Subject: Tracked robot to carry our laser scanner into unsupported workings

Hello,

We survey hard-rock mines. After a blast, nobody may enter a stope until its roof is supported, and that is when the mine most needs the volume. We want a battery-driven, radio-controlled tracked robot that carries our scanner in, stops, scans a full circle and drives on. We expect to need 12 a year, and would like to pay no more than €25,000 each, without scanner and console.

It must pass a 760 mm wide opening, stand no more than 1,400 mm high with the scanner on, and be no longer than 1,500 mm. Our hoist limits it to 170 kg complete. It should clear 150 mm rocks between the tracks, travel at 2 km/h or more, and climb and hold on a 30 degree ramp. One charge must last 3.4 hours at a mean draw of 300 W.

The scanner weighs 15 kg, is 210 mm across and 463 mm tall without feet, and takes 24 V, 70 W and a network cable. It has three 42 mm feet with M8 threads on an 88 mm radius, and flat pads 212 mm apart on its sides, also with M8 threads. It sees 40 degrees above and below level, from 342 mm over its feet. Allow 20 kg in all, for accessories. Its line of sight must be at least 900 mm above the floor, with nothing on the robot standing in the way at that level. A drop off a 50 mm ledge must not give it more than 15 g.

The workings are dark, wet and gritty, and we hose the machine down afterwards (IP65, please). The driver sees only what the robot shows him.

If it dies in there, we drag it back up the ramp on a rope tied on beforehand. On safe ground we want to tow it with its tracks rolling. Anyone standing next to it must be able to stop it at once.

Regards,
Survey department

# The design

**What the ramp and the rope ask**

Adding up the pieces gives about 150 kg. That is above the 130 kg I set as the design mass, so I size the drive for 155 kg with full payload, or 1,520 N.

On 30 degrees, gravity pulls with 760 N, or 380 N a track. Turning on the spot is as hard. With 910 mm of track on the ground, tracks 569 mm apart and a friction of 0.7, each track needs 0.7 × 1,520 × 910 / (4 × 569) = 425 N. A dead robot dragged up the ramp on locked tracks, at a friction of 0.9, asks 1,520 × (0.50 + 0.78) = 1,950 N of the rope.

**Hull between the tracks, scanner above the nose**

The hull could sit on top of the tracks and use the full width. Its belly would then rise from 175 mm to about 430 mm. That lifts some 59 kg of hull, motors, battery and electronics by 255 mm, and the centre of gravity by about 100 mm, which is wrong for a ramp. I hang the hull between the tracks, 466 mm wide.

With the scanner on the deck, the line of sight would be at 406 + 42 + 342 = 790 mm, which is too low. A frame of two bent tube hoops lifts it to 1,099 mm. The scanner hangs at the frame's front, so its view ahead is clear down to 40 degrees. Behind it, the bracket, rails and aerials shade part of the lower view.

**A track that needs no mould**

A rubber track of this length would need its own mould, and twelve robots a year can't carry that within the price. I buy stainless hinged slat chain, 82.6 mm wide with 38.1 mm pitch, and weld a 15 mm cleat to each of its 78 slats.

The chain's 42 mm hinges run in 44 mm grooves in the wheels, and so steer the chain. Six acetal wheels a side are turned from rod and run on sealed stainless bearings. The rear idlers are the same piece. Polyethylene guides, routed from sheet, carry the top run and back the ramp at the nose. The wheels are unsprung, which is simple but hard on the hull.

**Torque at the sprocket**

A 12-tooth sprocket has a pitch radius of 73.6 mm. The ramp then asks 380 × 0.0736 = 28 N m a side, and the turn 31 N m; I allow 3 to 4 N m more for rolling losses. With 18 teeth, the ramp alone would ask 42 N m.

A 500 W motor at 3,000 rpm gives 1.6 N m. Through a 30:1 hypoid gearbox at 75% that is 36 N m; I rate it at 35, with 70 N m for short peaks. A 20:1 box would give only 24 N m, and 50:1 only 1.6 km/h. At 100 rpm the track moves 12 × 38.1 mm a turn, or 2.7 km/h.

The 25 mm shaft is hardenable stainless steel. At 70 N m, the 21 mm core beside the key seat sees 38 MPa in torsion. One 6205 bearing on each side of the sprocket keeps the chain's pull off the gearbox.

The gearmotors sit in the nose. That leaves the flat rear floor to the battery, and the rear wall to the switches and sockets. The price is that the top run pulls on the rear idler when driving ahead.

**Holding the idler against 950 N**

Peak torque puts 70 / 0.0736 = 950 N into the chain. A plain spring would let the idler creep forward under that. So a strut holds its spring caged at 26 mm × 52.5 N/mm = 1,365 N. With a new chain, strut and chain act on the idler's arms with nearly equal leverage, about 90 mm, so the idler stays put. As a shortened chain brings the arms forward, I estimate that the limit falls to 1,100 N.

When a stone gets into the track, the strut gives 20 mm. Two nuts set its length as the chain wears.

**A hull of folded sheet**

Castings would need patterns. Instead, one 5052 sheet, 3.42 mm thick, is folded five times into nose, floor and rear wall, and two laser-cut sides are welded on. A 7.94 mm deck rim gives the lid's 18 screws enough thread. Stops under the lid squeeze its 5 mm foam to 3.42 mm, however hard the screws are tightened.

Each shaft leaves through a double-lip seal in a turned housing with an O-ring. The track plates are laser cut too, and turned spacers hold them 93.6 mm apart. Laser, brake, lathe and mill make nearly everything I don't buy.

For the rope, two M10 eyes rated 2,300 N each screw into a bar that is welded to the rear wall, floor and both sides.

**A scanner hung in rubber**

A rigid bracket would pass every knock from the unsprung wheels into the scanner. Four rubber mounts, 45 N/mm each in shear, carry scanner and bracket, 18 kg. Off a 50 mm ledge they meet at 1 m/s. Taken as a straight bounce without damping, the rubber shears 10 mm, which is 1,800 N or 10 g. As the scanner also nods and the rubber damps, I expect about 6 g, or 1,100 N. In return, it nods at an estimated 5.5 Hz and must settle before each scan.

**Power, stopping and cables**

A 25.6 V, 50 Ah lithium iron phosphate battery holds 1,280 Wh. Using 80% of it at 300 W gives 3.4 hours. It weighs 12 kg; lead-acid would weigh about three times that and break the mass limit.

Spring brakes hold 1.5 × 30 = 45 N m at each sprocket. A stop button 793 mm up at the rear opens the supply to the drive's contactor and to both brakes. Two handles in the rear wall release the brakes for towing. A switch on each brake then keeps the drive from being armed.

Front and rear cameras serve the driver. A floodlight lights the way ahead. The rear camera would be blind in the dark, so I buy it with a 4 W ring of white LEDs round its lens; a separate lamp would need one more sealed hole in the rear wall. The scanner's cables run down the front legs to M12 sockets ahead of the lid. Inside, a bridge carries the thin leads over the motor driver's heavy ones.

**Assembly, and getting back in**

Hull and frame are welded and painted first. Then come the inner plates, wheels, tensioners and chains, then gearmotors, shafts and sprockets, and the outer plates. Electronics and battery go in through the hatch, and the frame is bolted on. The lid closes last.

With the lid off, the battery comes out sideways under the frame, after its leads, the cable ties on its straps and four strap screws. A gearmotor is slow to change: the electronics tray, outer plate, sprocket and shaft come off first.

**Against the brief**

The model that follows doesn't yet have the second stop button and the rope's bridle I ask for below. That button, the speed cap nose-down and the keying of the plugs hold up its release.

- Size: met, at 1,280 mm long over the cleats (about 35 mm more with a worn chain), 685 mm wide over the shaft bolts and 1,234 mm high over the stud on the scanner.
- Mass: about 150 kg against 170; estimated, to be weighed.
- Rocks: met, with 175 mm under the belly.
- Speed: met on the level, 2.7 km/h; open uphill, until the drive's losses under "Ramp" are measured, and nose-down, until the cap there is known.
- Ramp: about 32 N m with rolling losses against 35 rated, and 28 N m to hold against the brakes' 45; holding is met on paper. The drive has little to spare, and isn't shown to be enough: its 9% rest on guessed losses. Rolling drag and gearbox efficiency have to be measured; if they are worse, the gearbox needs a higher ratio, of which 40:1 still leaves 2 km/h. The cleats need a grip of tan 30° = 0.58 on wet rock, which is to be tested. An emergency stop nose-down, where braking tips the robot forward, is to be tested. The control reads the slope from its inclinometers and caps the speed nose-down, so that a full stop can't turn it over; the cap still has to be worked out from the measured centre of gravity, and may be under 2 km/h.
- Running time: met by calculation, with only the battery's last 20% in reserve.
- Payload and line of sight: 20 kg is the design load, and the sight line is met at 1,099 mm. Nothing but the scanner stands above 1,000 mm.
- Scanner's connections: its three feet and both side pads are bolted, and it has its network cable. Its supply comes straight from the battery, at up to 29 V when just charged; the buyer must say whether it takes that, or a 24 V converter has to be added.
- Shock: about 10 g against 15, calculated for a straight bounce; to be tested, as the scanner also nods.
- IP65: to be tested.
- Recovery: met on paper for a straight pull, where either eye alone takes the 1,950 N; a slanting pull is to be tested. At 45 degrees an M10 eye is rated only about 1,700 N, so a 1.2 m bridle with a sliding ring goes with each robot and shares the pull between both, at about 1,020 N each.
- Towing: provided; to be tested on the first robot.
- Stop: within reach at the rear, but missed at the nose, which is 1.1 m from the only button. A second one must go on the frame above the nose, in series with the first, at the cost of one more deck socket. Its place beside the camera, the way of its cable and its connection into the stop circuit have still to be worked out.
- Driver's view: met ahead, where the floodlight has 36 W to the LED ring's 4 W, and on paper behind: the LED ring's 400 lm or so, spread over 90 degrees, put about 24 lux on a wall 3 m away, where a camera needs a few.
- Radio control: a 2.4 GHz link with two aerials is fitted; its reach into a stope is to be tested.
- Price: not costed; parts and hours have yet to be added up against the €25,000. Bought chain, repeated wheels and sheet without tooling serve it.

One more weak spot: the left and right brake plugs are alike, and so are the encoder plugs. Only labels and lead lengths keep them apart. Swapped encoders would give each motor's control the other's speed, so both pairs must get differently keyed plugs before release.

design.py (build123d, millimetres) builds the pieces and their assembly, and ends with product, the parts list, where each made piece names the folder of its shop programs. Its other words: bodies: what moves as one, the first standing still; joins: how the copies of a body hold; joints: a tree, each at 0 in the pose drawn; stops: copies that meet at the end of a range; loops: pins that close a linkage; couples: gears, screws, belts and cables; rolls: how it runs on the floor; springs: their two ends; cables: drawn only; order: each copy with the way it comes from, and how far; show: about six seconds of the product at work; along: threaded on before the wire is fixed; carries: the load of its use; yearly: how many are made in a year; spec: the ratings, loads, sizes and flows of such a product; drives: what moves each axis; tools: tool points with their payload; harnesses: wires and cables with their ends, holds and runs, cut to length. Part 1 of 4:

FILE: design.py
"""Tracked mine survey robot: a welded hull between two slat-chain tracks, with a laser scanner on a tube frame.

The nose points to -y and the robot's left side to +x. Places given as pairs are (y, z) in the side view.
"""

from itertools import cycle
from math import acos, asin, atan2, cos, degrees, dist, hypot, pi, radians, sin, sqrt, tan

from build123d import *


def bolt_circle(radius, count, first=None):
    start = pi / count if first is None else radians(first)
    return [(radius * cos(start + 2 * pi * k / count), radius * sin(start + 2 * pi * k / count)) for k in range(count)]


def shifted(places, by):
    return [(u + by[0], v + by[1]) for u, v in places]


def board_holes(size):
    return [(i * (size[0] / 2 - BOARD_INSET), j * (size[1] / 2 - BOARD_INSET)) for i in (-1, 1) for j in (-1, 1)]


def hat_corners(height):
    return [(TRAY_HALF, STRAP_T), (STRAP_X, STRAP_T), (STRAP_X, height), (-STRAP_X, height), (-STRAP_X, STRAP_T), (-TRAY_HALF, STRAP_T)]


# Stock and fits
THIN_T = 1.52
STRAP_T = 2.28
SHEET_T = 3.04
HULL_T = 3.42
PLATE_T = 4.76
CHEEK_T = 6.35
RIM_T = 7.94
BLOCK_T = 9.53
SEAT_T = 12.7
CLEAR = {3: 3.4, 4: 4.5, 5: 5.5, 6: 6.6, 8: 9, 10: 11}  # ISO 273 clearance holes
LEAD = 0.5  # lead-in chamfer
SLIP = 0.02  # comes off a shaft that slides into its bearing or hub
BEARING_PRESS = 0.01  # comes off a bearing's seat in aluminium: K7
END_PLAY = 0.4
BONDED_SEALS = {5: (5.7, 10, 1), 8: (8.7, 14, 1)}  # under every screw that passes into the hull
UNIT_TAP = 16  # depth of the tapped holes in bought units
SIDES = (1, -1)  # left, right

# Hull
HULL_HALF = 233
HULL_IN = HULL_HALF - HULL_T
HULL_BEND = 5
NOSE_Y, TAIL_Y = -592, 495
BELLY_Z, CHIN_Z, BROW_Z, LEDGE_Z = 175, 268, 362, 398
GLACIS_ANGLE = 20
GLACIS_TOP_Y = NOSE_Y + (LEDGE_Z - BROW_Z) / tan(radians(GLACIS_ANGLE))
LEDGE_END_Y = -418
TUB_CORNERS = [(LEDGE_END_Y, LEDGE_Z), (GLACIS_TOP_Y, LEDGE_Z), (NOSE_Y, BROW_Z), (NOSE_Y, CHIN_Z),
               (NOSE_Y + CHIN_Z - BELLY_Z, BELLY_Z), (TAIL_Y, BELLY_Z), (TAIL_Y, LEDGE_Z)]
FLOOR_Z = BELLY_Z + HULL_T
HULL_BOLTS = [(-250 + 170 * k, 215) for k in range(5)]
RAIL_X, RAIL_Y, RAIL_SIZE = 182, 95, (25.4, 560, 12.7)
RAIL_TOP = FLOOR_Z + RAIL_SIZE[2]
LACING_D, LACING_BEND, LACING_OFF, LACING_L = 6.35, 14, 28, 600
LACING_AT = (110, 300)
LACING_CORNERS = [(0, -LACING_L / 2), (LACING_OFF, -LACING_L / 2), (LACING_OFF, LACING_L / 2), (0, LACING_L / 2)]

# Deck
RIM_FRONT_Y = -428
DECK_Z = LEDGE_Z + RIM_T
HATCH_Y, HATCH = -10, (396, 760)
LID = (456, 820)
LID_SCREW_SPAN = (426, 790)
LID_SCREWS = [(LID_SCREW_SPAN[0] * (i / 3 - 0.5), LID_SCREW_SPAN[1] * (j / 6 - 0.5))
              for i in range(4) for j in range(7) if i in (0, 3) or j in (0, 6)]
GASKET_T, LID_STOP_D, LID_STOP_T = 5, 12, HULL_T  # the lid is drawn down on stops, and squeezes its closed-cell foam 32%
LID_Z = DECK_Z + LID_STOP_T
LID_TAB, LID_TAB_ANGLE, LID_TAB_BEND = (50, 22), 35, 4  # a finger lifts the lid's front edge by it
LID_TAB_Y = -LID[1] / 2 - 2 * LID_TAB_BEND
LID_CORNERS = [(LID_TAB_Y - LID_TAB[1] * cos(radians(LID_TAB_ANGLE)), LID_TAB[1] * sin(radians(LID_TAB_ANGLE))), (LID_TAB_Y, 0), (LID[1] / 2, 0)]
LEDGE_SOCKETS = {name: (x, -458, LEDGE_Z) for name, x in (("scanner power", -85), ("lamp", -40), ("camera", 40), ("scanner data", 85))}
STOP_SOCKET = (70, 455)
SOCKETS = {**LEDGE_SOCKETS, "stop button": (*STOP_SOCKET, DECK_Z)}
SOCKET_UP, SOCKET_DOWN, SOCKET_HOLE_D = 14, 18, 16.3
COAX_Y, AERIAL_H, AERIAL_TAIL, AERIAL_HOLE_D = 416, 130, 20, 12.5

# Fittings in the rear wall, as x, z and thread
REAR_CAMERA = (0, 340, 32)
ISOLATOR = (-110, 290, 50)
CHARGE_SOCKET = (70, 255, 22)
CHARGE_FLANGE, CHARGE_BARREL = (32, 3), (26, 14)
VENT = (-20, 255, 12)
RELEASES = [(side * 190, 268, 12) for side in SIDES]  # pulled and turned, each holds one brake off for towing, and so opens the stop circuit
RELEASE_CABLE_D, RELEASE_CLIPS_Y, CLIP_AXIS = 5, (-20, 260), 6
FITTING_DEPTH = {12: 12, 22: 36, 32: 30, 50: 30}  # by thread
PANEL_NUT_H, ISOLATOR_STUD_X = 5, 14
EYE_X, EYE_Z, EYE_SHANK = 175, 215, 17  # recovery eyes
TOW_BAR, TOW_BAR_TAP = (50.8, 25.4), 17
TOW_BAR_DROP = EYE_Z - FLOOR_Z - TOW_BAR[0] / 2  # from the eyes down to its middle: it stands on the floor, so that all its seams lie open
TOW_BAR_CHAMFER = HULL_BEND + 0.5  # clears the hull's bend

# Slat chain to ISO 4348, C13S
PITCH, SLATS = 38.1, 78
SLAT_W, SLAT_T, SLAT_GAP = 82.6, 3.1, 1.8
HINGE_W, TONGUE_W, KNUCKLE_D, CHAIN_PIN_D = 42, 20, 12.8, 6.35
SLAT_UNDER = KNUCKLE_D / 2 - SLAT_T  # from the pin line out to the face that the wheels run on
CLEAT_L, CLEAT_H, CLEAT_AT = 80, 15, 12

# Track frames
WHEEL_D, WHEEL_W = 90, 70
AXLE_SHIM_T = STRAP_T
AXLE_COLLAR = AXLE_SHIM_T + BLOCK_T
BAY = WHEEL_W + 2 * AXLE_COLLAR  # between the inner and the outer plate
BAY_IN = HULL_HALF + PLATE_T
BAY_OUT = BAY_IN + BAY
TRACK_X = BAY_IN + BAY / 2
DRIVE = (-538, 310)
PLATE_CORNERS = [(DRIVE, 72), ((-392, 100), 55), ((507, 70), 25), ((530, 368), 35)]  # centre, radius
NOSE_OPENING_D = 48
INNER_CORNERS = [*PLATE_CORNERS[:2], ((533, 70), 25), ((584, 363), 42)]  # it carries the last axle and guards the idler
SPANNER_WINDOW_AT, SPANNER_WINDOW = (520, 322), (48, 84)  # over the tension nuts
PLATE_WINDOWS_AT, PLATE_WINDOW, PLATE_WINDOW_PITCH = (10, 282), (190, 90), 220  # where the hull's side backs the inner plate
SPACERS = [(-460, 362), (-276, 360), (-13, 350), (297, 373)]
ANCHOR = SPACERS[-1]
ARM_PIVOT = (512, 227)
POSTS = [*SPACERS, ARM_PIVOT]
POST_D, POST_END_D, POST_HOLE_D, POST_TAP = 22.225, 16, 16.5, 20
GUIDE_T, GUIDE_FROM, GUIDE_TO, GUIDE_SLOT = 25, -482, 325, 22  # the hinges run in a gap of 43.6
GUIDE_LOW = [(GUIDE_FROM, 344), (SPACERS[2][0], 331), (GUIDE_TO, 354)]
HINGE_LEAD = 2  # chamfer that leads the hinges between guides and into grooves
SPACER_WAIST = BAY - 2 * GUIDE_T - END_PLAY

# Road wheels, each trailing behind a slanted pair of screws
WHEEL_GROOVE_D, WHEEL_GROOVE_W, WHEEL_BORE = 68, 44, 27
WHEEL_PRESS, WHEEL_GROWTH = 0.1, 0.3  # the acetal is captive between its two bearings, with room to grow
WHEEL_Z = CLEAT_H + SLAT_T + WHEEL_D / 2
WHEEL_PITCH, WHEEL_COUNT = 182, 6
WHEELS = [(-382 + WHEEL_PITCH * k, WHEEL_Z) for k in range(WHEEL_COUNT)]
BRACKET_HOLES = [(-88, 82), (-73, 40)]  # from the axle
BRACKET_SCREWS = [(y + dy, z + dz) for y, z in WHEELS for dy, dz in BRACKET_HOLES]
WHEEL_BEARING = (12, 18.4, 32, 10)  # 6201-2RS: bore, inner ring, outside, width
AXLE_D, AXLE_STUB, AXLE_COLLAR_D, AXLE_FLATS = 12, 23, 18, 16
AXLE_L = BAY - 0.5
AXLE_THREADS = (19, 11)  # lengths at the nut and in the bracket
SLEEVE_D, SLEEVE_BORE = 17, 12.2
SLEEVE_L = WHEEL_W - 2 * WHEEL_BEARING[3]

# Ramp guides back the chain between sprocket and first wheel. Places are up the ramp from that wheel, and in from the slats
RAMP_FROM, RAMP_TO, RAMP_DEPTH, RAMP_OUTER_T = 48, 220, 60, 15
RAMP_STATIONS = [(68, 44), (190, 44)]
SCREW_RELIEF_D = 10

# Tensioner: a strut with a caged spring holds the rear idler back on two arms
# A cross pin cages the spring at 1360 N. The idler stays put up to 1100 N in the chain with the arms at 17 degrees, and 1400 N at 28, against a peak
# pull of 950. Over a stone the strut gives 20 mm, at 2410 N, until the seat meets the anchor. The nuts only set the strut's length: 50 N
# pull the ramp out by 12 mm, which is 300 N in the chain. From 17 to 44 degrees they take up one slat's length of wear.
ARM_L, ARM_PUSH, ARM_W, ARM_T, ARM_SINK_D = 154, 94, 44, RIM_T, 17.9
ARM_EYES = [(0, 0), (ARM_PUSH, 0)]
ARM_GAP = WHEEL_W + 2 * AXLE_SHIM_T
IDLER_AXLE_L = ARM_GAP - END_PLAY
BUSH, BUSH_FLANGE = (16, 18, 9), (24, 1)  # ISO 3547, in an H7 seat; dry polymer on stainless journals
JOURNAL_D = BUSH[0] - 0.06
PIVOT_WAIST = ARM_GAP - 2 * BUSH_FLANGE[1] - END_PLAY
PIN_L, PIN_FLATS, PIN_FLAT_W = ARM_GAP + 2 * ARM_T, 16, 30
SPRING_WIRE, SPRING_D, SPRING_COILS, SPRING_FREE, SPRING_L = 7.5, 50, 8, 140, 114
SPRING_FROM, RECOIL = 88, 20
SPRING_TO = SPRING_FROM + SPRING_L
ANCHOR_D, ANCHOR_EYE, ANCHOR_NOSE_D, ANCHOR_BORE = 50.8, (32, 58), 33, 23
ANCHOR_FROM, ANCHOR_TO = -20, SPRING_TO - RECOIL
ANCHOR_FLATS, ANCHOR_FLAT_L = 20, 36
SLIDE_BORE, SLIDE_DEPTH = 22.5, 141
PLUNGER_D, PLUNGER_L, PLUNGER_HEAD, PLUNGER_BORE = SLIDE_BORE - 0.3, 144, (28.575, 4), 16.272  # a 41/64 drill
PLUNGER_AT = SPRING_TO + PLATE_T
CAGE_PIN, CAGE_PIN_AT, CAGE_PRESS = (10, 50), 74, 0.02
CAGE_SLOT = (CAGE_PIN[0] + RECOIL + 1, CAGE_PIN[0] + 0.5)
CAGE_SLOT_AT = CAGE_PIN_AT + (CAGE_PIN[0] - CAGE_SLOT[0]) / 2
ROD_D, ROD_L, ROD_THREAD_L, ROD_STUB, ROD_NUT_H = 16, 125, 82, (10, PIN_FLATS), 14.8
ROD_RELIEF = (7.7, 4)  # the M10 thread ends in it, so that the shoulder seats on the tension pin

# Drive
TEETH = 12
PITCH_R = PITCH / 2 / sin(pi / TEETH)
TOOTH_TOP = PITCH_R * cos(pi / TEETH) + SLAT_UNDER  # the slats lie on the teeth, whose flanks run on 3.7 past the knuckles' contact
FLANK_ANGLE, TIP_R, ROOT_R = 25, 0.8, 5.2  # the pressure angle is 10 degrees; the root leaves 3.8 under a knuckle for mud
POCKET_PLAY = 2  # pitch line clearance: a worn chain of ISO 4348 still seats
SCALLOP_R, SCALLOP_DEPTH = 8, 3  # leaves two narrow lands on each tooth, which shed grit
MUD_WINDOW_D, MUD_WINDOW_R = 18, 45
HUB_D, HUB_L, HUB_FLANGE_D, HUB_FLANGE_W, HUB_SCREW_R, HUB_SCREWS = 42, 47, 68, 22, 28, 6
HUB_HOLES = bolt_circle(HUB_SCREW_R, HUB_SCREWS)
SHAFT_D, SHAFT_COLLAR_D, SHAFT_COLLAR = 25, 31, 7
SHAFT_BEARING = (25, 33.6, 52, 15)  # 6205-2RS; the outer one is clamped on the shaft, the inner one floats
BEARING_SEAT = (SHAFT_BEARING[2] - BEARING_PRESS, SHAFT_BEARING[3])
SEAL, SEAL_GRIP = (25, 40, 7), (0.6, 0.2)  # DIN 3760; its lip is under size, and its rubber case over
KEY_W, KEY_H, KEY_L, KEY_SEAT, KEYWAY_TO = 8, 7, 40, 4, 15.8  # DIN 6885 A
GEAR_X, GEAR_W, GEAR_BOX, GEAR_OFFSET, GEAR_NECK, GEAR_RATIO = 162, 84, 90, 20, 68, 30
GEAR_FLANGE_T, GEAR_QUILL_D = 16, 40
O_RING, O_RING_GROOVE = (93, 2), (2.7, 1.55)
SHAFT_FROM = GEAR_X - GEAR_W / 2 + 2
SHAFT_INNER = TRACK_X - HUB_L / 2 - SHAFT_COLLAR - SHAFT_FROM
SHAFT_OUTER = (BAY + HUB_L) / 2 - 0.5
SHAFT_L = SHAFT_INNER + SHAFT_COLLAR + SHAFT_OUTER
SHAFT_TAP = 25
KEYS_X = (GEAR_X, TRACK_X)
SHAFT_RING_D = 33
SHAFT_RING_L = (BAY - HUB_L) / 2 - SHAFT_BEARING[3]
PILOT_D, PILOT_L, GEAR_RECESS = 62, 8, 5
HOUSING_X = HULL_HALF - PILOT_L
HOUSING_FLANGE_D, HOUSING_FLANGE_T, HOUSING_NOSE_D, HOUSING_L = 104, 13, 56, 27
GEAR_SCREWS = bolt_circle(40, 4)
CUP_D, CUP_L, CUP_SHOULDER_D, CUP_SINK_D, SEAL_SHOULDER_D = 92, 19, 45, 11.2, 34
CUP_FLANGE_T, CUP_NOSE_D, CUP_LIP, CUP_FLOAT = 10, 60, 3, 1.5
CUP_SCREWS = bolt_circle(38.5, 4)
MOTOR_D, MOTOR_L, MOTOR_SHAFT_D, MOTOR_LEAD_AT, MOTOR_OUTLET = 100, 180, 15, 162, 5
BRAKE_D, BRAKE_L = 84, 38
LEVER_R, LEVER_AT, LEVER_T, FERRULE_L = 53, 12, 4, 10  # the brake's hand release
RELEASE_SWITCH, SWITCH_BUTTON = (6.4, 20, 10), (2.5, 1)  # V4; the lever holds it closed only while it rests
RELEASE_SWITCH_AT = LEVER_AT - RELEASE_SWITCH[2] - SWITCH_BUTTON[1]
BRAKE_TIE_R, BRAKE_TIE_AT = BRAKE_D / 2 - 1.1, 16
ENCODER_D, ENCODER_L = 50, 24
MOTOR_Y, MOTOR_Z = DRIVE[0] + GEAR_NECK, DRIVE[1] - GEAR_OFFSET
REST_Y, REST_L, REST_HALF, REST_BEND = -370, 220, 32, 4
REST_H = MOTOR_Z - FLOOR_Z - sqrt((MOTOR_D / 2 + LEAD) ** 2 - (REST_HALF - SHEET_T) ** 2)
REST_CORNERS = [(-REST_HALF, REST_H), (-REST_HALF, 0), (REST_HALF, 0), (REST_HALF, REST_H)]

# Tube frame
HOOP_X, HOOP_D, HOOP_WALL, HOOP_BEND = 150, 34.925, 3, 88
TOP_RAIL_Z, REAR_LEG_Y, LEG_LEAN = 803, 463, 20
FOOT, FOOT_BOLT_X = (100, 62), 36
FOOT_PAD, FOOT_PAD_TAP = (100, 25.4, 19.05), 13
FOOT_STATION = 58  # up the glacis from the brow
GLACIS = Pos(0, NOSE_Y, BROW_Z) * Rot(GLACIS_ANGLE, 0, 0) * Pos(0, FOOT_STATION, 0)
LEG_START = tuple((GLACIS * Pos(0, 0, CHEEK_T)).position)[1:]
PLUG_L, PLUG_SPIGOT = 25, (28.7, 20)  # a mitred plug joins each front leg to its foot
PLUG = Pos(0, *LEG_START) * Rot(-LEG_LEAN, 0, 0) * Pos(0, 0, PLUG_L)
MITRE = LEG_LEAN + GLACIS_ANGLE
HOOP_CORNERS = [tuple(PLUG.position)[1:], (LEG_START[0] + (TOP_RAIL_Z - LEG_START[1]) * tan(radians(LEG_LEAN)), TOP_RAIL_Z),
                (REAR_LEG_Y, TOP_RAIL_Z), (REAR_LEG_Y, DECK_Z + CHEEK_T)]
CROSS_D, CROSS_WALL = 25.4, 3
VENT_HOLE_D, VENT_HOLE_X = 4, 60
CAMERA_BAR_Z = 575
CAMERA_BAR = (LEG_START[0] + (CAMERA_BAR_Z - LEG_START[1]) * tan(radians(LEG_LEAN)), CAMERA_BAR_Z)
LUG_TUBES = [(-190, TOP_RAIL_Z), (-85, TOP_RAIL_Z)]
TOP_TUBES = [*LUG_TUBES, (360, TOP_RAIL_Z)]

# A shelf on the rear cross tube holds the aerials clear of the frame, and the stop button at hand height
SHELF, SHELF_Y = (254, 80), 392
SHELF_Z = TOP_RAIL_Z + CROSS_D / 2
AERIAL_X, FITTINGS_Y = 112, 405
STOP_BOX, STOP_SCREW_X, STOP_THREAD = (64, 54, 46), 23, 22

# Scanner and its bracket
SCANNER_Y, SCANNER_Z = -328, 757
SCANNER_D, SCANNER_H, SCANNER_BASE_H, HEAD_D = 210, 463, 240, 186
HEAD_H = SCANNER_H - SCANNER_BASE_H
HEAD_YAW, MIRROR_Z, MIRROR_W = 20, 102, 96
HEAD_PAD, HEAD_PAD_AT = (50, 30, 4), 68
WINDOW, WINDOW_X, WINDOW_FRAME = (42, 145), 25, (116, 182)
SCANNER_FOOT_D, SCANNER_FOOT_H = 28, 42
SCANNER_FEET = bolt_circle(88, 3, first=90)
SCANNER_SOCKET_X = 25
CHEEK_X = 106
# The bracket's 18 kg hang on four rubber mounts in shear, between cheeks and lugs: they nod at 5.5 Hz and bounce at 15, with a tenth of critical damping.
# A drop of 50 mm gives the scanner 6 g and shears the rubber 10 mm. Should it tear, the cheeks' slots and their tie keep the bracket on the frame
SHOCK_MOUNT, SHOCK_STUD, SHOCK_TAP, SHOCK_PLATE_T = (40, 30), 23, 12, 2.5
SHOCK_BOLTS = [(-186, 760), (-144, 922)]
SHOCK_SAG, SAG_ANGLES = 2, (-40, 195)  # the lugs' holes allow for it, so that the scanner stands upright
LUG_STUDS = [(y - SHOCK_SAG * cos(radians(a)), z - SHOCK_SAG * sin(radians(a))) for (y, z), a in zip(SHOCK_BOLTS, SAG_ANGLES)]
LUG_X, LUG_R = CHEEK_X - SHOCK_MOUNT[1] - RIM_T, 24
CHEEK_OUTLINE = [(-325, 992), (-325, 790), (-290, 698), (-205, 698), (-165, 742), (-165, 782), (-212, 782),
                 (-212, 824), (-52, 824), (-106, 928), (-270, 992)]
SCANNER_SCREWS = [(-290, 970), (-290, 892), (-310, 838)]
CHEEK_TIE, TIE_TAP = (-87, 852), (10, 24)
SEAT_POCKET, SEAT_POCKET_D, SEAT_BACK, SEAT_OPENING_D = 1.5, 28.2, 120, 116
SEAT_Z = SCANNER_Z - SCANNER_FOOT_H + SEAT_POCKET - SEAT_T
SEAT_SCREWS = [(y, SEAT_Z + SEAT_T / 2) for y in (-275, -222)]
SEAT_TAP = 16

# Driving camera and floodlight
CAMERA = (48, 130, 46)
CAMERA_SHIFT, CAMERA_TILT, LENS_D, LENS_L = 8, 20, 40, 72
SADDLE, SADDLE_Z, SADDLE_SCREW_Y = (30, 80, 11), 6, 32
CAMERA_Z = SADDLE_Z + SADDLE[2]
HOOD_W, HOOD_L, HOOD_H, HOOD_BEND, HOOD_SCREW_Y = 52, 138, 12, 1.6, 45
HOOD_CORNERS = [(HOOD_W / 2, -HOOD_H), (HOOD_W / 2, 0), (-HOOD_W / 2, 0), (-HOOD_W / 2, -HOOD_H)]
LAMP, LAMP_FACE, LAMP_GLASS = (160, 50, 88), 40, (148, 76, 4)
LAMP_FIN, LAMP_GLAND_X = 16, -52
LAMP_HALF = LAMP[0] / 2 + 3
STIRRUP_W, STIRRUP_H, STIRRUP_BEND = 30, 75, 4
STIRRUP_CORNERS = [(x * (LAMP_HALF + SHEET_T), z) for x, z in
                   ((-1, STIRRUP_H + STIRRUP_W / 2), (-1, 0), (1, 0), (1, STIRRUP_H + STIRRUP_W / 2))]

# Battery
BATTERY, BATTERY_Y = (330, 200, 150), 264
BATTERY_POSTS = {"plus": (-40, 20), "minus": (-120, -20), "charge": (70, 10)}
BATTERY_POST_H, MAIN_FUSE_REACH, MAIN_FUSE_H = 6, 36, 16
HANDLE_X, HANDLE = 152, (14, 100, 34)
PAD_T, PAD_SQUEEZE, BATTERY_PLAY = 8, 2.6, 1.5
CHARGE_FUSE, CHARGE_FUSE_X = (14, 30, 24), 110
CHARGE_DIODE, CHARGE_DIODE_AT = (22, 40, 16), (125, 305)
BATTERY_Z = RAIL_TOP + STRAP_T + PAD_T - PAD_SQUEEZE
BATTERY_TOP = BATTERY_Z + BATTERY[2]
STRAP_W, STRAP_BEND, STRAP_Y, TRAY_HALF = 25, 2.5, (-65, 65), 194
STRAP_H = BATTERY_TOP - RAIL_TOP
STRAP_X = BATTERY[0] / 2 + BATTERY_PLAY + STRAP_T
CRADLE_HALF = BATTERY[1] / 2 + BATTERY_PLAY + STRAP_T
CRADLE_CORNERS = [(-CRADLE_HALF, 30), (-CRADLE_HALF, 0), (CRADLE_HALF, 0), (CRADLE_HALF, 30)]

# Electronics, as place (x, y) and size
TRAY_Y, TRAY_L, MOUNT_Y, MOUNT_H = -15, 330, (-165, 135), 15
MOUNTS = [(side * RAIL_X, y) for y in MOUNT_Y for side in SIDES]
TRAY_Z = RAIL_TOP + MOUNT_H
TRAY_TOP = TRAY_Z + SHEET_T
RAIL_HOLES_Y = [*MOUNT_Y, *(BATTERY_Y + y for y in STRAP_Y)]
DRIVER_AT, DRIVER = (0, -305), (130, 130, 36)
DRIVER_PAD = (170, 140)
DRIVER_SCREWS = [(x, y) for x in (-74, 74) for y in (-55, 55)]
DRIVER_STUDS = {"left A": (20, -15), "left B": (20, 9), "right A": (-20, -15), "right B": (-20, 9), "B+": (-45, 50), "B-": (-15, 50)}
DRIVER_PORT = (40, 52)
FUSE_BOX_AT, FUSE_BOX = (-138, 70), (70, 110, 40)
FUSE_BOX_STUDS = {"in": (-18, 40), "battery minus": (18, 40), "drive": (-18, -40), "drive minus": (18, -40)}
FUSE_BOX_OUTLET = (18, 0)
CONTACTOR_AT, CONTACTOR = (-136, -96), (56, 64, 56)
CONTACTOR_STUDS, CONTACTOR_COIL = {"A1": (-14, 18), "A2": (-14, -18)}, (16, 0)
DIODE_AT, DIODE = (-180, -20), (26, 56, 24)
DIODE_STUDS = {"anode": (0, -15), "cathode": (0, 15)}
COMPUTER_AT, COMPUTER = (60, 72), (84, 120, 50)
COMPUTER_PORTS = {"power": (-22, 35), "serial": (-22, -35), "network": (20, -35)}
SWITCH_AT, SWITCH = (120, -75), (48, 130, 44)
SWITCH_PORTS = {name: (0, 22 * k - 55) for k, name in enumerate(("scanner", "camera", "rear camera", "computer", "radio", "power"))}
RADIO_AT, RADIO = (142, 75), (56, 100, 36)
RADIO_PORTS = {"network": (0, -28), "left": (14, 35), "right": (-14, 35)}
TRAY_TIES = {"minus, rear": ((-94, -70), 90), "minus, front": ((-90, -150), 100), "network": ((32, -16), 0)}  # place, and the cable's heading
TIE_SLOT, TIE_SLOT_SPAN, TIE_MOUNT = (8, 3.5), 10, (19, 19, 4.6)
BRIDGE_H, BRIDGE_SLOTS = 140, 28
EAR, EAR_T, TERMINAL_H = 8, 3, 4  # a unit's screws stand EAR beyond its ends
UNIT_SCREWS = [(x, y + end * (size[1] / 2 + EAR)) for (x, y), size in
               ((FUSE_BOX_AT, FUSE_BOX), (CONTACTOR_AT, CONTACTOR), (COMPUTER_AT, COMPUTER), (SWITCH_AT, SWITCH), (RADIO_AT, RADIO), (DIODE_AT, DIODE))
               for end in (-1, 1)]
BOARD_T, BOARD_INSET, STANDOFF_L, STANDOFF_D, CLINCH_HOLE_D = 1.6, 5, 10, 4.2, 5.4
BOARD_Z = TRAY_Z + STANDOFF_L
CONTROL_BOARD_AT, CONTROL_BOARD = (-5, -85), (150, 110)
FUSE_BOARD_AT, FUSE_BOARD = (-40, 70), (90, 120)
STANDOFFS = shifted(board_holes(CONTROL_BOARD), CONTROL_BOARD_AT) + shifted(board_holes(FUSE_BOARD), FUSE_BOARD_AT)


# The run of the chain

def on_arm(reach, swing):
    """Where a place so far up the tension arm lies once the arm is swung back by so many degrees."""
    return ARM_PIVOT[0] + reach * sin(radians(swing)), ARM_PIVOT[1] + reach * cos(radians(swing))


def heading_past(pin, centre, radius, toothed=False):
    """The way in which a slat leaves a pin to lie against a wheel, or to put its next pin on a pitch circle."""
    far = dist(pin, centre)
    meshes = toothed and far < hypot(radius, PITCH)
    aside = acos((far ** 2 + PITCH ** 2 - radius ** 2) / (2 * far * PITCH)) if meshes else asin(radius / far)
    return atan2(centre[1] - pin[1], centre[0] - pin[0]) - aside


def chain_pins(swing):
    """The hinge pins round the loop, from the foot of the ramp along the ground and back over the top."""
    radius = WHEEL_D / 2 - SLAT_UNDER
    heading = -2 * atan2(PITCH / 2, radius)
    pins = [(WHEELS[0][0] - PITCH / 2 - PITCH * cos(heading), WHEEL_Z - radius - PITCH * sin(heading))]
    turns = [(WHEELS[0], radius), (WHEELS[-1], radius), (on_arm(ARM_L, swing), hypot(radius, PITCH / 2), True), (DRIVE, PITCH_R, True)]
    while len(pins) < SLATS:
        ways = [heading_past(pins[-1], *turn) for turn in (*turns, (pins[0], 0)) if turn[0] != pins[-1]]
        heading = min(ways, key=lambda way: (way - heading + 0.01) % (2 * pi))
        pins.append((pins[-1][0] + PITCH * cos(heading), pins[-1][1] + PITCH * sin(heading)))
    return pins


def arm_spread(strut):
    """The angle at the arms' pivot between the anchor and the tension pin, with a strut so long."""
    base = dist(ARM_PIVOT, ANCHOR)
    return degrees(acos((base ** 2 + ARM_PUSH ** 2 - strut ** 2) / (2 * base * ARM_PUSH)))


def taut_swing(slack=20, tight=36):
    """The swing of the tension arms at which the last slat closes the loop."""
    while tight - slack > 1e-6:
        swing = (slack + tight) / 2
        first, *_, last = chain_pins(swing)
        slack, tight = (swing, tight) if last[1] < first[1] or dist(last, first) < PITCH else (slack, swing)
    return slack


def slope(a, b):
    return degrees(atan2(b[1] - a[1], b[0] - a[0]))


SWING = taut_swing()
IDLER, PUSH_PIN = on_arm(ARM_L, SWING), on_arm(ARM_PUSH, SWING)
STRUT_L = dist(ANCHOR, PUSH_PIN)
ARM_RECOIL = arm_spread(STRUT_L) - arm_spread(STRUT_L - RECOIL)
PINS = chain_pins(SWING)
SLAT_PLACES = [Location(a, slope(a, b)) for a, b in zip(PINS, PINS[1:] + PINS[:1])]
SPROCKET_TURN = slope(DRIVE, min(PINS))
TOP_RUN = [pin for pin in PINS if pin[1] > DRIVE[1] and GUIDE_FROM < pin[0] < GUIDE_TO]
GUIDE_TOP = [(y, TOP_RUN[-1][1] + (y - TOP_RUN[-1][0]) * tan(radians(slope(TOP_RUN[-1], TOP_RUN[0]))) + SLAT_UNDER)
             for y in (GUIDE_TO, GUIDE_FROM)]
RAMP_ANGLE = slope(WHEELS[0], DRIVE) + degrees(asin((TOOTH_TOP - WHEEL_D / 2) / dist(WHEELS[0], DRIVE)))


def on_ramp(up, inside):
    return tuple(Vector(WHEELS[0]) + Vector(up, WHEEL_D / 2 - inside).rotate(Axis.Z, RAMP_ANGLE))[:2]


RAMP_POSTS = [on_ramp(*station) for station in RAMP_STATIONS]
HULL_POSTS = [*SPACERS, RAMP_POSTS[1]]  # their screws also hold the inner plate to the hull


# Sketches and selections that several pieces use

FROM_BASE = (Align.CENTER, Align.CENTER, Align.MIN)


def half_section(*steps, start=0):
    """Half the section of a stepped round about Z; each step is (diameter, length)."""
    points, z = [(0, start)], start
    for d, length in steps:
        points += [(d / 2, z), (d / 2, z + length)]
        z += length
    with BuildSketch(Plane.XZ, mode=Mode.PRIVATE) as section:
        Polygon(*points, (0, z), align=None)
    return section.sketch


def rims(part, *heights, d=None):
    """The circular edges about Z at those heights, or only those of one diameter."""
    return [e for e in part.edges().filter_by(GeomType.CIRCLE)
            if any((e.arc_center - Vector(0, 0, z)).length < 1e-4 for z in heights) and (d is None or abs(2 * e.radius - d) < 1e-4)]


def outlines(plate):
    """The outer edges of both faces of a flat piece."""
    return [edge for face in plate.faces().filter_by(Plane.XY) for edge in face.outer_wire().edges()]


def round_about(*circles):
    """The outline that is drawn tight round circles, each (centre, radius), listed anticlockwise."""
    spans = []
    for (a, ra), (b, rb) in zip(circles, circles[1:] + circles[:1]):
        out = Vector(1, 0).rotate(Axis.Z, slope(a, b) - degrees(acos((ra - rb) / dist(a, b))))
        spans.append((Vector(a) + out * ra, Vector(b) + out * rb))
    with BuildSketch(mode=Mode.PRIVATE) as outline:
        with BuildLine():
            for (start, end), (onward, _) in zip(spans, spans[1:] + spans[:1]):
                Line(start, end)
                TangentArc(end, onward, tangent=end - start)
        make_face()
    return outline.sketch


def folded(corners, thickness, radius, plane):
    """The section of folded sheet; the metal lies to the left of the line through the corners."""
    face = [Vector(c) for c in corners]
    lefts = [(b - a).normalized().rotate(Axis.Z, 90) for a, b in zip(face, face[1:])]
    back = [p + (m + n) * (thickness / (1 + m.dot(n))) for p, m, n in zip(face, lefts[:1] + lefts, lefts + lefts[-1:])]
    with BuildSketch(plane, mode=Mode.PRIVATE) as section:
        Polygon(*face, *back[::-1], align=None)
        for p, q, m, n in zip(face[1:], back[1:], lefts, lefts[1:]):
            outer, inner = (p, q) if m.cross(n).Z > 0 else (q, p)
            fillet(section.vertices().sort_by_distance(outer)[0], radius + thickness)
            fillet(section.vertices().sort_by_distance(inner)[0], radius)
    return section.sketch


# Hull

def make_hull_tub():
    with BuildPart() as tub:
        extrude(folded(TUB_CORNERS, HULL_T, HULL_BEND, Plane.YZ), amount=HULL_IN, both=True)
        with BuildSketch(Plane(GLACIS)):
            with GridLocations(HOOP_X, 0, 3, 1), GridLocations(2 * FOOT_BOLT_X, 0, 2, 1):
                Circle(CLEAR[8] / 2)
        with BuildSketch(Plane.XY.offset(LEDGE_Z)):
            with Locations(*[place[:2] for place in LEDGE_SOCKETS.values()]):
                Circle(SOCKET_HOLE_D / 2)
        extrude(amount=-HULL_T, mode=Mode.SUBTRACT)
        with BuildSketch(Plane.XZ.offset(-TAIL_Y)):
            for x, z, thread in (REAR_CAMERA, ISOLATOR, CHARGE_SOCKET, VENT, *RELEASES):
                with Locations((x, z)):
                    Circle((thread + 0.3) / 2)
            with Locations((EYE_X, EYE_Z), (-EYE_X, EYE_Z)):
                Circle(CLEAR[10] / 2)
        extrude(amount=HULL_T, mode=Mode.SUBTRACT)
    return tub.part


def make_hull_side():
    with BuildPart() as side:
        with BuildSketch() as outline:
            Polygon(*TUB_CORNERS[1:], align=None)
            fillet(outline.vertices().sort_by_distance(TUB_CORNERS[-1])[1:], HULL_BEND + HULL_T)
        extrude(amount=HULL_T)
        with Locations(DRIVE):
            Hole((PILOT_D + 0.6) / 2)
        with Locations(*shifted(GEAR_SCREWS, DRIVE), *HULL_POSTS, *HULL_BOLTS):
            Hole(CLEAR[8] / 2)
    return side.part


def make_deck_rim():
    with BuildPart() as rim:
        with BuildSketch():
            with Locations((0, (RIM_FRONT_Y + TAIL_Y) / 2 - HATCH_Y)):
                RectangleRounded(2 * HULL_HALF, TAIL_Y - RIM_FRONT_Y, 2)
            RectangleRounded(*HATCH, 10, mode=Mode.SUBTRACT)
            with Locations(*LID_SCREWS):
                Circle(5 / 2, mode=Mode.SUBTRACT)
            with GridLocations(2 * HOOP_X, 0, 2, 1):
                with Locations((0, REAR_LEG_Y - HATCH_Y)), GridLocations(2 * FOOT_BOLT_X, 0, 2, 1):
                    Circle(CLEAR[8] / 2, mode=Mode.SUBTRACT)
                with Locations((0, COAX_Y - HATCH_Y)):
                    Circle(AERIAL_HOLE_D / 2, mode=Mode.SUBTRACT)
            with Locations((0, -HATCH_Y)), Locations(STOP_SOCKET):
                Circle(SOCKET_HOLE_D / 2, mode=Mode.SUBTRACT)
        extrude(amount=RIM_T)
    return rim.part


def make_foot_pad():
    with BuildPart() as pad:  # welded all round, with blind threads, under each foot and the lamp
        Box(*FOOT_PAD, align=FROM_BASE)
        with GridLocations(2 * FOOT_BOLT_X, 0, 2, 1):
            Cylinder(8 / 2, FOOT_PAD_TAP, align=FROM_BASE, mode=Mode.SUBTRACT)
    return pad.part


def make_tow_bar():
    with BuildPart() as bar:  # welded all round, with blind threads; it leads the pull on an eye into both sides of the hull
        with Locations((0, -TOW_BAR_DROP)):
            Box(2 * HULL_IN, *TOW_BAR, align=FROM_BASE)
        chamfer(bar.edges().filter_by(Axis.X).group_by(Axis.Z)[0].sort_by(Axis.Y)[0], TOW_BAR_CHAMFER)
        with GridLocations(2 * EYE_X, 0, 2, 1):
            Cylinder(10 / 2, TOW_BAR_TAP, align=FROM_BASE, mode=Mode.SUBTRACT)
    return bar.part


def make_motor_rest():
    with BuildPart() as rest:  # the gearmotor slides on its edges to the shaft's lead-in, and lies there while it is bolted
        extrude(folded(REST_CORNERS, SHEET_T, REST_BEND, Plane.XZ), amount=REST_L / 2, both=True)
    return rest.part


def make_floor_rail():
    with BuildPart() as rail:
        Box(*RAIL_SIZE, align=FROM_BASE)
        with Locations(*[(0, y - RAIL_Y) for y in RAIL_HOLES_Y]):
            Hole(6 / 2)
    return rail.part


def make_driver_pad():
    with BuildPart() as pad:  # leads the motor driver's heat into the floor
        with BuildSketch():
            RectangleRounded(*DRIVER_PAD, 8)
            with Locations(*DRIVER_SCREWS):
                Circle(5 / 2, mode=Mode.SUBTRACT)
        extrude(amount=BLOCK_T)
    return pad.part


def make_lacing_bar():
    with BuildPart() as bar:
        with BuildLine() as path:
            FilletPolyline(*LACING_CORNERS, radius=LACING_BEND)
        with BuildSketch(Plane((0, -LACING_L / 2, 0), z_dir=(1, 0, 0))):
            Circle(LACING_D / 2)
        sweep(path=path.line)
    return bar.part


def make_lid():
    with BuildPart() as lid:
        with BuildSketch():
            RectangleRounded(*LID, 15)
            with Locations(*LID_SCREWS):
                Circle(CLEAR[5] / 2, mode=Mode.SUBTRACT)
        extrude(amount=SHEET_T)
        extrude(folded(LID_CORNERS, SHEET_T, LID_TAB_BEND, Plane.YZ), amount=LID_TAB[0] / 2, both=True)
    return lid.part


def make_lid_gasket():
    with BuildPart() as gasket:
        with BuildSketch():
            RectangleRounded(*LID, 15)
            RectangleRounded(HATCH[0] + 4, HATCH[1] + 4, 12, mode=Mode.SUBTRACT)
            with Locations(*LID_SCREWS):
                Circle((LID_STOP_D + 0.5) / 2, mode=Mode.SUBTRACT)
        extrude(amount=GASKET_T)
    return gasket.part


def make_lid_stop():
    return ring(CLEAR[5], LID_STOP_D, LID_STOP_T, edge=0)


# Track frames

def make_inner_plate():
    with BuildPart() as plate:
        with BuildSketch():
            add(round_about(*INNER_CORNERS))
            with Locations(SPANNER_WINDOW_AT):
                RectangleRounded(*SPANNER_WINDOW, 10, mode=Mode.SUBTRACT)
            with Locations(PLATE_WINDOWS_AT), GridLocations(PLATE_WINDOW_PITCH, 0, 4, 1):
                RectangleRounded(*PLATE_WINDOW, 20, mode=Mode.SUBTRACT)
        extrude(amount=PLATE_T)
        with Locations(DRIVE):
            Hole((HOUSING_FLANGE_D + 1.5) / 2)
        with Locations(*POSTS, *RAMP_POSTS, *HULL_BOLTS):
            Hole(CLEAR[8] / 2)
        with Locations(*WHEELS):
            Hole((AXLE_D + 0.6) / 2)
    return plate.part


def make_left_plate():
    with BuildPart() as plate:
        extrude(round_about(*PLATE_CORNERS), amount=PLATE_T)
        with Locations(DRIVE):
            Hole(NOSE_OPENING_D / 2)
        with Locations(*POSTS):
            Hole(CLEAR[8] / 2)
        with Locations(*BRACKET_SCREWS):
            Hole(CLEAR[8] / 2)
        with Locations((*DRIVE, PLATE_T)), Locations(*CUP_SCREWS):  # flush, painted screws of the outer bearing
            CounterSinkHole(CLEAR[5] / 2, CUP_SINK_D / 2, counter_sink_angle=90)
    return plate.part


def make_right_plate():
    with BuildPart() as plate:
        mirror(make_left_plate(), about=Plane.XY.offset(PLATE_T / 2))
    return plate.part


def post(waist, end_d):
    """A post between the track plates, shouldered to that width and tapped M8 at both ends."""
    end = (BAY - waist) / 2
    with BuildPart() as bar:
        revolve(half_section((end_d, end), (POST_D, waist), (end_d, end)))
        chamfer(rims(bar, 0, BAY) + rims(bar, end, BAY - end, d=POST_D), LEAD)
        with Locations((0, 0, 0), (0, 0, BAY - POST_TAP)):
            Cylinder(8 / 2, POST_TAP, align=FROM_BASE, mode=Mode.SUBTRACT)
    return bar.part


def make_spacer():
    return post(SPACER_WAIST, POST_END_D)


def make_arm_pivot():
    return post(PIVOT_WAIST, JOURNAL_D)


def turned_anchor():
    body, nose = (ANCHOR_D, SPRING_FROM - ANCHOR_FROM - ANCHOR_EYE[1]), (ANCHOR_NOSE_D, ANCHOR_TO - SPRING_FROM)
    with BuildPart() as anchor:
        revolve(half_section(ANCHOR_EYE, body, nose, start=ANCHOR_FROM))
        chamfer(rims(anchor, ANCHOR_FROM), 5)
        chamfer(rims(anchor, ANCHOR_TO), 2 * LEAD)
        with Locations((0, 0, ANCHOR_TO)):
            Hole(SLIDE_BORE / 2, SLIDE_DEPTH)
    return anchor.part


def make_tension_anchor():
    with BuildPart() as anchor:  # swivels on the last spacer; its nose guides spring and plunger, and ends the recoil
        add(turned_anchor())
        with Locations((0, 0, ANCHOR_FROM)), GridLocations(ANCHOR_FLATS + ANCHOR_D, 0, 2, 1):
            Box(ANCHOR_D, ANCHOR_D, ANCHOR_FLAT_L, align=FROM_BASE, mode=Mode.SUBTRACT)
        with Locations(Plane.YZ):
            Hole(ANCHOR_BORE / 2)
        with BuildSketch(Plane.YZ), Locations((0, CAGE_SLOT_AT)):  # the cage pin rests in its rear end
            SlotOverall(*CAGE_SLOT, rotation=90)
        extrude(amount=ANCHOR_D, both=True, mode=Mode.SUBTRACT)
    return anchor.part


def turned_plunger():
    with BuildPart() as plunger:
        revolve(half_section(PLUNGER_HEAD, (PLUNGER_D, PLUNGER_L), start=-PLUNGER_HEAD[1]))
        Hole(PLUNGER_BORE / 2)
        chamfer(rims(plunger, -PLUNGER_HEAD[1], PLUNGER_L), LEAD)
    return plunger.part


def make_spring_plunger():
    with BuildPart() as plunger:  # its head holds the spring's seat; the tension rod stands in its bore
        add(turned_plunger())
        with Locations(Plane.YZ), Locations((0, PLUNGER_AT - CAGE_PIN_AT)):
            Hole((CAGE_PIN[0] - CAGE_PRESS) / 2)
    return plunger.part


def turned_rod():
    with BuildPart() as rod:
        revolve(half_section((ROD_D - SLIP, ROD_L), ROD_STUB, start=-ROD_L))
        chamfer(rims(rod, -ROD_L, ROD_STUB[1]) + rims(rod, 0, d=ROD_D - SLIP), 2 * LEAD)
    return rod.part


def make_tension_rod():
    with BuildPart() as rod:  # plain in the plunger, M16 for the nuts, and M10 in the tension pin
        add(turned_rod())
        with BuildSketch():
            Circle(ROD_D / 2)
            Circle(ROD_RELIEF[0] / 2, mode=Mode.SUBTRACT)
        extrude(amount=ROD_RELIEF[1], mode=Mode.SUBTRACT)
    return rod.part


def make_recoil_spring():
    return ring(SPRING_D - 2 * SPRING_WIRE, SPRING_D, SPRING_L, edge=0)


def make_spring_seat():
    return ring(PLUNGER_D + 0.5, SPRING_D, PLATE_T, edge=0)


def make_chain_guide():
    with BuildPart() as guide:
        with BuildSketch() as outline:
            Polygon(*GUIDE_LOW, *GUIDE_TOP, align=None)
            fillet(outline.vertices(), 15)
            with Locations(SPACERS[2]):
                Circle(POST_HOLE_D / 2, mode=Mode.SUBTRACT)
            with Locations(*SPACERS[:2], ANCHOR):  # slots let the plastic grow with heat
                SlotOverall(GUIDE_SLOT, POST_HOLE_D, mode=Mode.SUBTRACT)
        extrude(amount=GUIDE_T)
        chamfer(outlines(guide), HINGE_LEAD)
    return guide.part


def ramp_guide(thickness):
    with BuildPart() as guide:
        with BuildSketch(), Locations(on_ramp((RAMP_FROM + RAMP_TO) / 2, RAMP_DEPTH / 2)):
            RectangleRounded(RAMP_TO - RAMP_FROM, RAMP_DEPTH, 15, rotation=RAMP_ANGLE)
        extrude(amount=thickness)
        chamfer(outlines(guide), HINGE_LEAD)
        with Locations(*RAMP_POSTS):
            Hole(POST_HOLE_D / 2)
    return guide.part


def make_inner_ramp_guide():
    return ramp_guide(GUIDE_T)


def make_outer_ramp_guide():
    with BuildPart() as guide:  # lies on the front bracket, and keeps the slats off it
        add(ramp_guide(RAMP_OUTER_T))
        with Locations(*shifted(BRACKET_HOLES, WHEELS[0])):
            Hole(SCREW_RELIEF_D / 2)
    return guide.part


def make_road_wheel():
    tread, seat = (WHEEL_W - WHEEL_GROOVE_W) / 2, (WHEEL_BEARING[2] - WHEEL_PRESS, WHEEL_BEARING[3] + WHEEL_GROWTH / 2)
    with BuildPart() as wheel:
        revolve(half_section((WHEEL_D, tread), (WHEEL_GROOVE_D, WHEEL_GROOVE_W), (WHEEL_D, tread)))
        revolve(half_section(seat, (WHEEL_BORE, SLEEVE_L - WHEEL_GROWTH), seat), mode=Mode.SUBTRACT)
        chamfer(rims(wheel, 0, WHEEL_W), 2 * LEAD)
        chamfer(rims(wheel, tread, WHEEL_W - tread, d=WHEEL_D), HINGE_LEAD)
    return wheel.part


def make_wheel_axle():
    with BuildPart() as axle:  # M12 at both ends
        revolve(half_section((AXLE_D - SLIP, AXLE_STUB), (AXLE_COLLAR_D, AXLE_COLLAR), (AXLE_D - SLIP, AXLE_L - AXLE_COLLAR), start=-AXLE_STUB))
        chamfer(rims(axle, -AXLE_STUB, AXLE_L), 1.2)
        with GridLocations(0, AXLE_FLATS + AXLE_COLLAR_D, 1, 2):
            Box(AXLE_COLLAR_D, AXLE_COLLAR_D, AXLE_COLLAR, align=FROM_BASE, mode=Mode.SUBTRACT)
    return axle.part


def ring(bore, outside, length, edge=0.3):
    with BuildPart() as body:
        Cylinder(outside / 2, length, align=FROM_BASE)
        Hole(bore / 2)
        if edge:
            chamfer(rims(body, 0, length), edge)
    return body.part


def make_bearing_sleeve():
    return ring(SLEEVE_BORE, SLEEVE_D, SLEEVE_L)


def make_axle_shim():
    return ring(AXLE_D + 0.3, AXLE_COLLAR_D, AXLE_SHIM_T, edge=0)


def make_axle_bracket():
    with BuildPart() as bracket:
        extrude(round_about(((0, 0), 15), *[(place, 10) for place in BRACKET_HOLES]), amount=BLOCK_T)
        Hole(AXLE_D / 2)
        with Locations(*BRACKET_HOLES):
            Hole(8 / 2)
    return bracket.part


def make_front_bracket():
    screws = shifted(BRACKET_HOLES, WHEELS[0])
    with BuildPart() as bracket:  # holds the first axle, and the outer ends of the ramp guides' spacers
        extrude(round_about((WHEELS[0], 15), (RAMP_POSTS[1], 19), (screws[1], 8)), amount=BLOCK_T)
        for d, places in ((AXLE_D, WHEELS[:1]), (8, screws), (POST_HOLE_D, RAMP_POSTS)):
            with Locations(*places):
                Hole(d / 2)
    return bracket.part


def make_tension_arm():
    with BuildPart() as arm:
        with BuildSketch(), Locations((ARM_L / 2, 0)):
            SlotCenterToCenter(ARM_L, ARM_W)
        extrude(amount=ARM_T)
        with Locations(*[Pos(*eye) * under(0) for eye in ARM_EYES]):
            CounterSinkHole(BUSH[1] / 2, BUSH[1] / 2 + LEAD, counter_sink_angle=90)
        with Locations((ARM_L, 0, ARM_T)):
            CounterSinkHole(CLEAR[8] / 2, ARM_SINK_D / 2, counter_sink_angle=90)
    return arm.part


def tie_bar(d, length, size, depth):
    """A round bar that is tapped at both ends."""
    with BuildPart() as bar:
        Cylinder(d / 2, length, align=FROM_BASE)
        chamfer(rims(bar, 0, length), LEAD)
        with Locations((0, 0, 0), (0, 0, length - depth)):
            Cylinder(size / 2, depth, align=FROM_BASE, mode=Mode.SUBTRACT)
    return bar.part


def make_idler_axle():
    return tie_bar(AXLE_D - SLIP, IDLER_AXLE_L, 8, POST_TAP)


def turned_pin():
    stub = (JOURNAL_D, (PIN_L - PIVOT_WAIST) / 2)
    with BuildPart() as pin:
        revolve(half_section(stub, (POST_D, PIVOT_WAIST), stub))
        chamfer(rims(pin, 0, PIN_L) + rims(pin, stub[1], PIN_L - stub[1], d=POST_D), LEAD)
    return pin.part

def make_tension_pin():
    with BuildPart() as pin:  # a trunnion; the rod is screwed home on its flat
        add(turned_pin())
        with Locations((0, 0, PIN_L / 2)):
            with GridLocations(0, PIN_FLATS + POST_D, 1, 2):
                Box(POST_D, POST_D, PIN_FLAT_W, mode=Mode.SUBTRACT)
            Cylinder(ROD_STUB[0] / 2, POST_D, rotation=(90, 0, 0), mode=Mode.SUBTRACT)
    return pin.part


def make_cleat():
    with BuildPart() as cleat:
        with BuildSketch() as outline:
            Rectangle(CLEAT_L, CLEAT_H, align=(Align.CENTER, Align.MIN))
            fillet(outline.vertices().group_by(Axis.Y)[-1], 3)
        extrude(amount=SHEET_T)
    return cleat.part


# Drive

def keyed_bore():
    with BuildSketch(mode=Mode.PRIVATE) as bore:  # 25 H7 with a DIN 6885 keyway
        Circle(SHAFT_D / 2)
        Rectangle(KEYWAY_TO, KEY_W, align=(Align.MIN, Align.CENTER))
    return bore.sketch


def tooth_gap():
    lean = radians(FLANK_ANGLE)
    apex = PITCH_R - (KNUCKLE_D + POCKET_PLAY * cos(lean)) / 2 / sin(lean)
    mouth = PITCH_R + KNUCKLE_D / 2
    with BuildSketch(mode=Mode.PRIVATE) as gap:
        Polygon((apex, 0), *[(mouth, side * (apex - mouth) * tan(lean)) for side in SIDES], align=None)
        fillet(gap.vertices().sort_by(Axis.X)[0], ROOT_R)
    return gap.sketch


def make_sprocket():
    gap = tooth_gap()
    with BuildPart() as sprocket:
        with BuildSketch() as outline:
            RegularPolygon(TOOTH_TOP, TEETH, major_radius=False)
            with PolarLocations(0, TEETH):
                add(gap, mode=Mode.SUBTRACT)
            with PolarLocations(TOOTH_TOP + SCALLOP_R - SCALLOP_DEPTH, TEETH, 180 / TEETH):
                Circle(SCALLOP_R, mode=Mode.SUBTRACT)
            fillet(outline.vertices().sort_by_distance((0, 0, 0))[-4 * TEETH:], TIP_R)
            Circle(HUB_D / 2, mode=Mode.SUBTRACT)
            with PolarLocations(MUD_WINDOW_R, HUB_SCREWS):
                Circle(MUD_WINDOW_D / 2, mode=Mode.SUBTRACT)
            with Locations(*HUB_HOLES):
                Circle(CLEAR[6] / 2, mode=Mode.SUBTRACT)
        extrude(amount=BLOCK_T)
    return sprocket.part


def make_sprocket_hub():
    pilot = (HUB_D - 2 * SLIP, (HUB_L - HUB_FLANGE_W) / 2)
    with BuildPart() as hub:
        revolve(half_section(pilot, (HUB_FLANGE_D, HUB_FLANGE_W), pilot))
        Hole(SHAFT_D / 2)
        chamfer(rims(hub, 0, HUB_L) + rims(hub, pilot[1], HUB_L - pilot[1], d=HUB_FLANGE_D), LEAD)
        Box(KEYWAY_TO, KEY_W, HUB_L, align=(Align.MIN, Align.CENTER, Align.MIN), mode=Mode.SUBTRACT)
        with Locations(*HUB_HOLES):
            Hole(6 / 2)
    return hub.part


def make_drive_shaft():
    d = SHAFT_D - SLIP
    with BuildPart() as shaft:
        revolve(half_section((d, SHAFT_INNER), (SHAFT_COLLAR_D, SHAFT_COLLAR), (d, SHAFT_OUTER)))
        chamfer(rims(shaft, 0, SHAFT_L), 2 * LEAD)
        with Locations((0, 0, SHAFT_L)):
            Hole(10 / 2, SHAFT_TAP)
        with BuildSketch(Plane.YZ.offset(SHAFT_D / 2 - KEY_SEAT)):
            with Locations(*[(0, x - SHAFT_FROM) for x in KEYS_X]):
                SlotOverall(KEY_L, KEY_W, rotation=90)
        extrude(amount=KEY_H, mode=Mode.SUBTRACT)
    return shaft.part


def make_shaft_ring():
    return ring(SHAFT_D + 0.1, SHAFT_RING_D, SHAFT_RING_L)


def make_end_washer():
    return ring(CLEAR[10], SHAFT_RING_D, PLATE_T, edge=0)


def turned_housing():
    nose, web = HOUSING_L - PILOT_L - HOUSING_FLANGE_T, (HOUSING_L - SHAFT_BEARING[3] - SEAL[2]) / 2
    with BuildPart() as housing:
        revolve(half_section((PILOT_D - SLIP, PILOT_L), (HOUSING_FLANGE_D, HOUSING_FLANGE_T), (HOUSING_NOSE_D, nose)))
        revolve(half_section(BEARING_SEAT, (CUP_SHOULDER_D, web), (SEAL_SHOULDER_D, web), SEAL[1:]), mode=Mode.SUBTRACT)
        chamfer(rims(housing, 0, HOUSING_L) + rims(housing, PILOT_L, PILOT_L + HOUSING_FLANGE_T, d=HOUSING_FLANGE_D), LEAD)
    return housing.part


def make_inner_housing():
    with BuildPart() as housing:
        add(turned_housing())
        with Locations(*GEAR_SCREWS):
            Hole(CLEAR[8] / 2)
        with BuildSketch(Plane.XY.offset(PILOT_L)):  # the O-ring lies outside the screws
            Circle((sum(O_RING) + O_RING_GROOVE[0]) / 2)
            Circle((sum(O_RING) - O_RING_GROOVE[0]) / 2, mode=Mode.SUBTRACT)
        extrude(amount=O_RING_GROOVE[1], mode=Mode.SUBTRACT)
    return housing.part


def make_outer_housing():
    """It is screwed to the outer plate on the bench, and comes off with it. It takes its place from the shaft, within CUP_FLOAT."""
    lip, relief = (SHAFT_RING_D + 1, CUP_LIP), (CUP_SHOULDER_D, CUP_L - CUP_LIP - SHAFT_BEARING[3])
    with BuildPart() as housing:  # the lip is a gap seal against what the sprocket throws
        revolve(half_section((CUP_NOSE_D, CUP_L - CUP_FLANGE_T), (CUP_D, CUP_FLANGE_T)))
        revolve(half_section(lip, relief, BEARING_SEAT), mode=Mode.SUBTRACT)
        chamfer(rims(housing, 0, CUP_L), LEAD)
        with Locations(*CUP_SCREWS):
            Hole(5 / 2 + CUP_FLOAT)
    return housing.part


def make_clamp_ring():
    with BuildPart() as clamp:  # captive on its four screws, which stand 5 beyond it
        add(ring(CUP_NOSE_D + 2 * CUP_FLOAT + 1, CUP_D, PLATE_T, edge=0))
        with Locations(*CUP_SCREWS):
            Hole(5 / 2)
    return clamp.part


# Tube frame and scanner bracket

def make_hoop():
    with BuildPart() as hoop:
        with BuildLine() as path:
            FilletPolyline(*HOOP_CORNERS[::-1], radius=HOOP_BEND)
        with BuildSketch(Plane(HOOP_CORNERS[-1], z_dir=(0, 1, 0))):
            Circle(HOOP_D / 2)
            Circle(HOOP_D / 2 - HOOP_WALL, mode=Mode.SUBTRACT)
        sweep(path=path.line)
    return hoop.part


def turned_plug():
    with BuildPart() as plug:
        revolve(half_section((HOOP_D, PLUG_L + HOOP_D / 2), PLUG_SPIGOT, start=-PLUG_L - HOOP_D / 2))
        chamfer(rims(plug, PLUG_SPIGOT[1]), 2 * LEAD)
    return plug.part


def make_leg_plug():
    with BuildPart() as plug:
        add(turned_plug())
        split(bisect_by=Plane(Pos(0, 0, -PLUG_L) * Rot(MITRE, 0, 0)))
    return plug.part


def make_cross_tube():
    with BuildPart() as tube:
        with BuildSketch(Plane.YZ):
            Circle(CROSS_D / 2)
            Circle(CROSS_D / 2 - CROSS_WALL, mode=Mode.SUBTRACT)
        extrude(amount=HOOP_X, both=True)
        with GridLocations(2 * HOOP_X, 0, 2, 1):
            Cylinder(HOOP_D / 2, HOOP_D, rotation=(90, 0, 0), mode=Mode.SUBTRACT)
        with Locations((VENT_HOLE_X, 0, -CROSS_D)):
            Cylinder(VENT_HOLE_D / 2, CROSS_D, align=FROM_BASE, mode=Mode.SUBTRACT)
    return tube.part


def make_foot():
    with BuildPart() as foot:
        with BuildSketch():
            RectangleRounded(*FOOT, 12)
            with GridLocations(FOOT_BOLT_X, 0, 3, 1):  # the middle hole vents a rear leg, and plug-welds a front one
                Circle(CLEAR[8] / 2, mode=Mode.SUBTRACT)
        extrude(amount=CHEEK_T)
    return foot.part


def make_frame_lug():
    low, high = [(place, SHOCK_MOUNT[0] / 2) for place in LUG_STUDS]
    front, rear = [(place, LUG_R) for place in LUG_TUBES]
    with BuildPart() as lug:  # the cheek tie swings free in its crook
        with BuildSketch() as outline:
            add(round_about(low, rear, front))
            add(round_about(((LUG_STUDS[1][0] - LUG_R / 2, TOP_RAIL_Z - 2), LUG_R), high, front))
            fillet(outline.vertices().sort_by_distance((LUG_STUDS[1][0], TOP_RAIL_Z + LUG_R))[0], LUG_R)
        extrude(amount=RIM_T)
        with Locations(*LUG_TUBES):
            Hole((CROSS_D + 0.3) / 2)
        with Locations(*LUG_STUDS):
            Hole(CLEAR[10] / 2)
    return lug.part


def make_aerial_shelf():
    with BuildPart() as shelf:
        with BuildSketch():
            RectangleRounded(*SHELF, 10)
            for d, x in ((AERIAL_HOLE_D, AERIAL_X), (CLEAR[5], STOP_SCREW_X)):
                with Locations((0, FITTINGS_Y - SHELF_Y)), GridLocations(2 * x, 0, 2, 1):
                    Circle(d / 2, mode=Mode.SUBTRACT)
        extrude(amount=PLATE_T)
    return shelf.part


def make_cheek():
    with BuildPart() as cheek:
        with BuildSketch() as outline:
            Polygon(*CHEEK_OUTLINE, align=None)
            fillet(outline.vertices(), 10)
        extrude(amount=CHEEK_T)
        for size, places in ((10, [*SHOCK_BOLTS, CHEEK_TIE]), (8, SCANNER_SCREWS), (6, SEAT_SCREWS)):
            with Locations(*places):
                Hole(CLEAR[size] / 2)
    return cheek.part


def make_cheek_tie():
    return tie_bar(POST_D, 2 * CHEEK_X, *TIE_TAP)
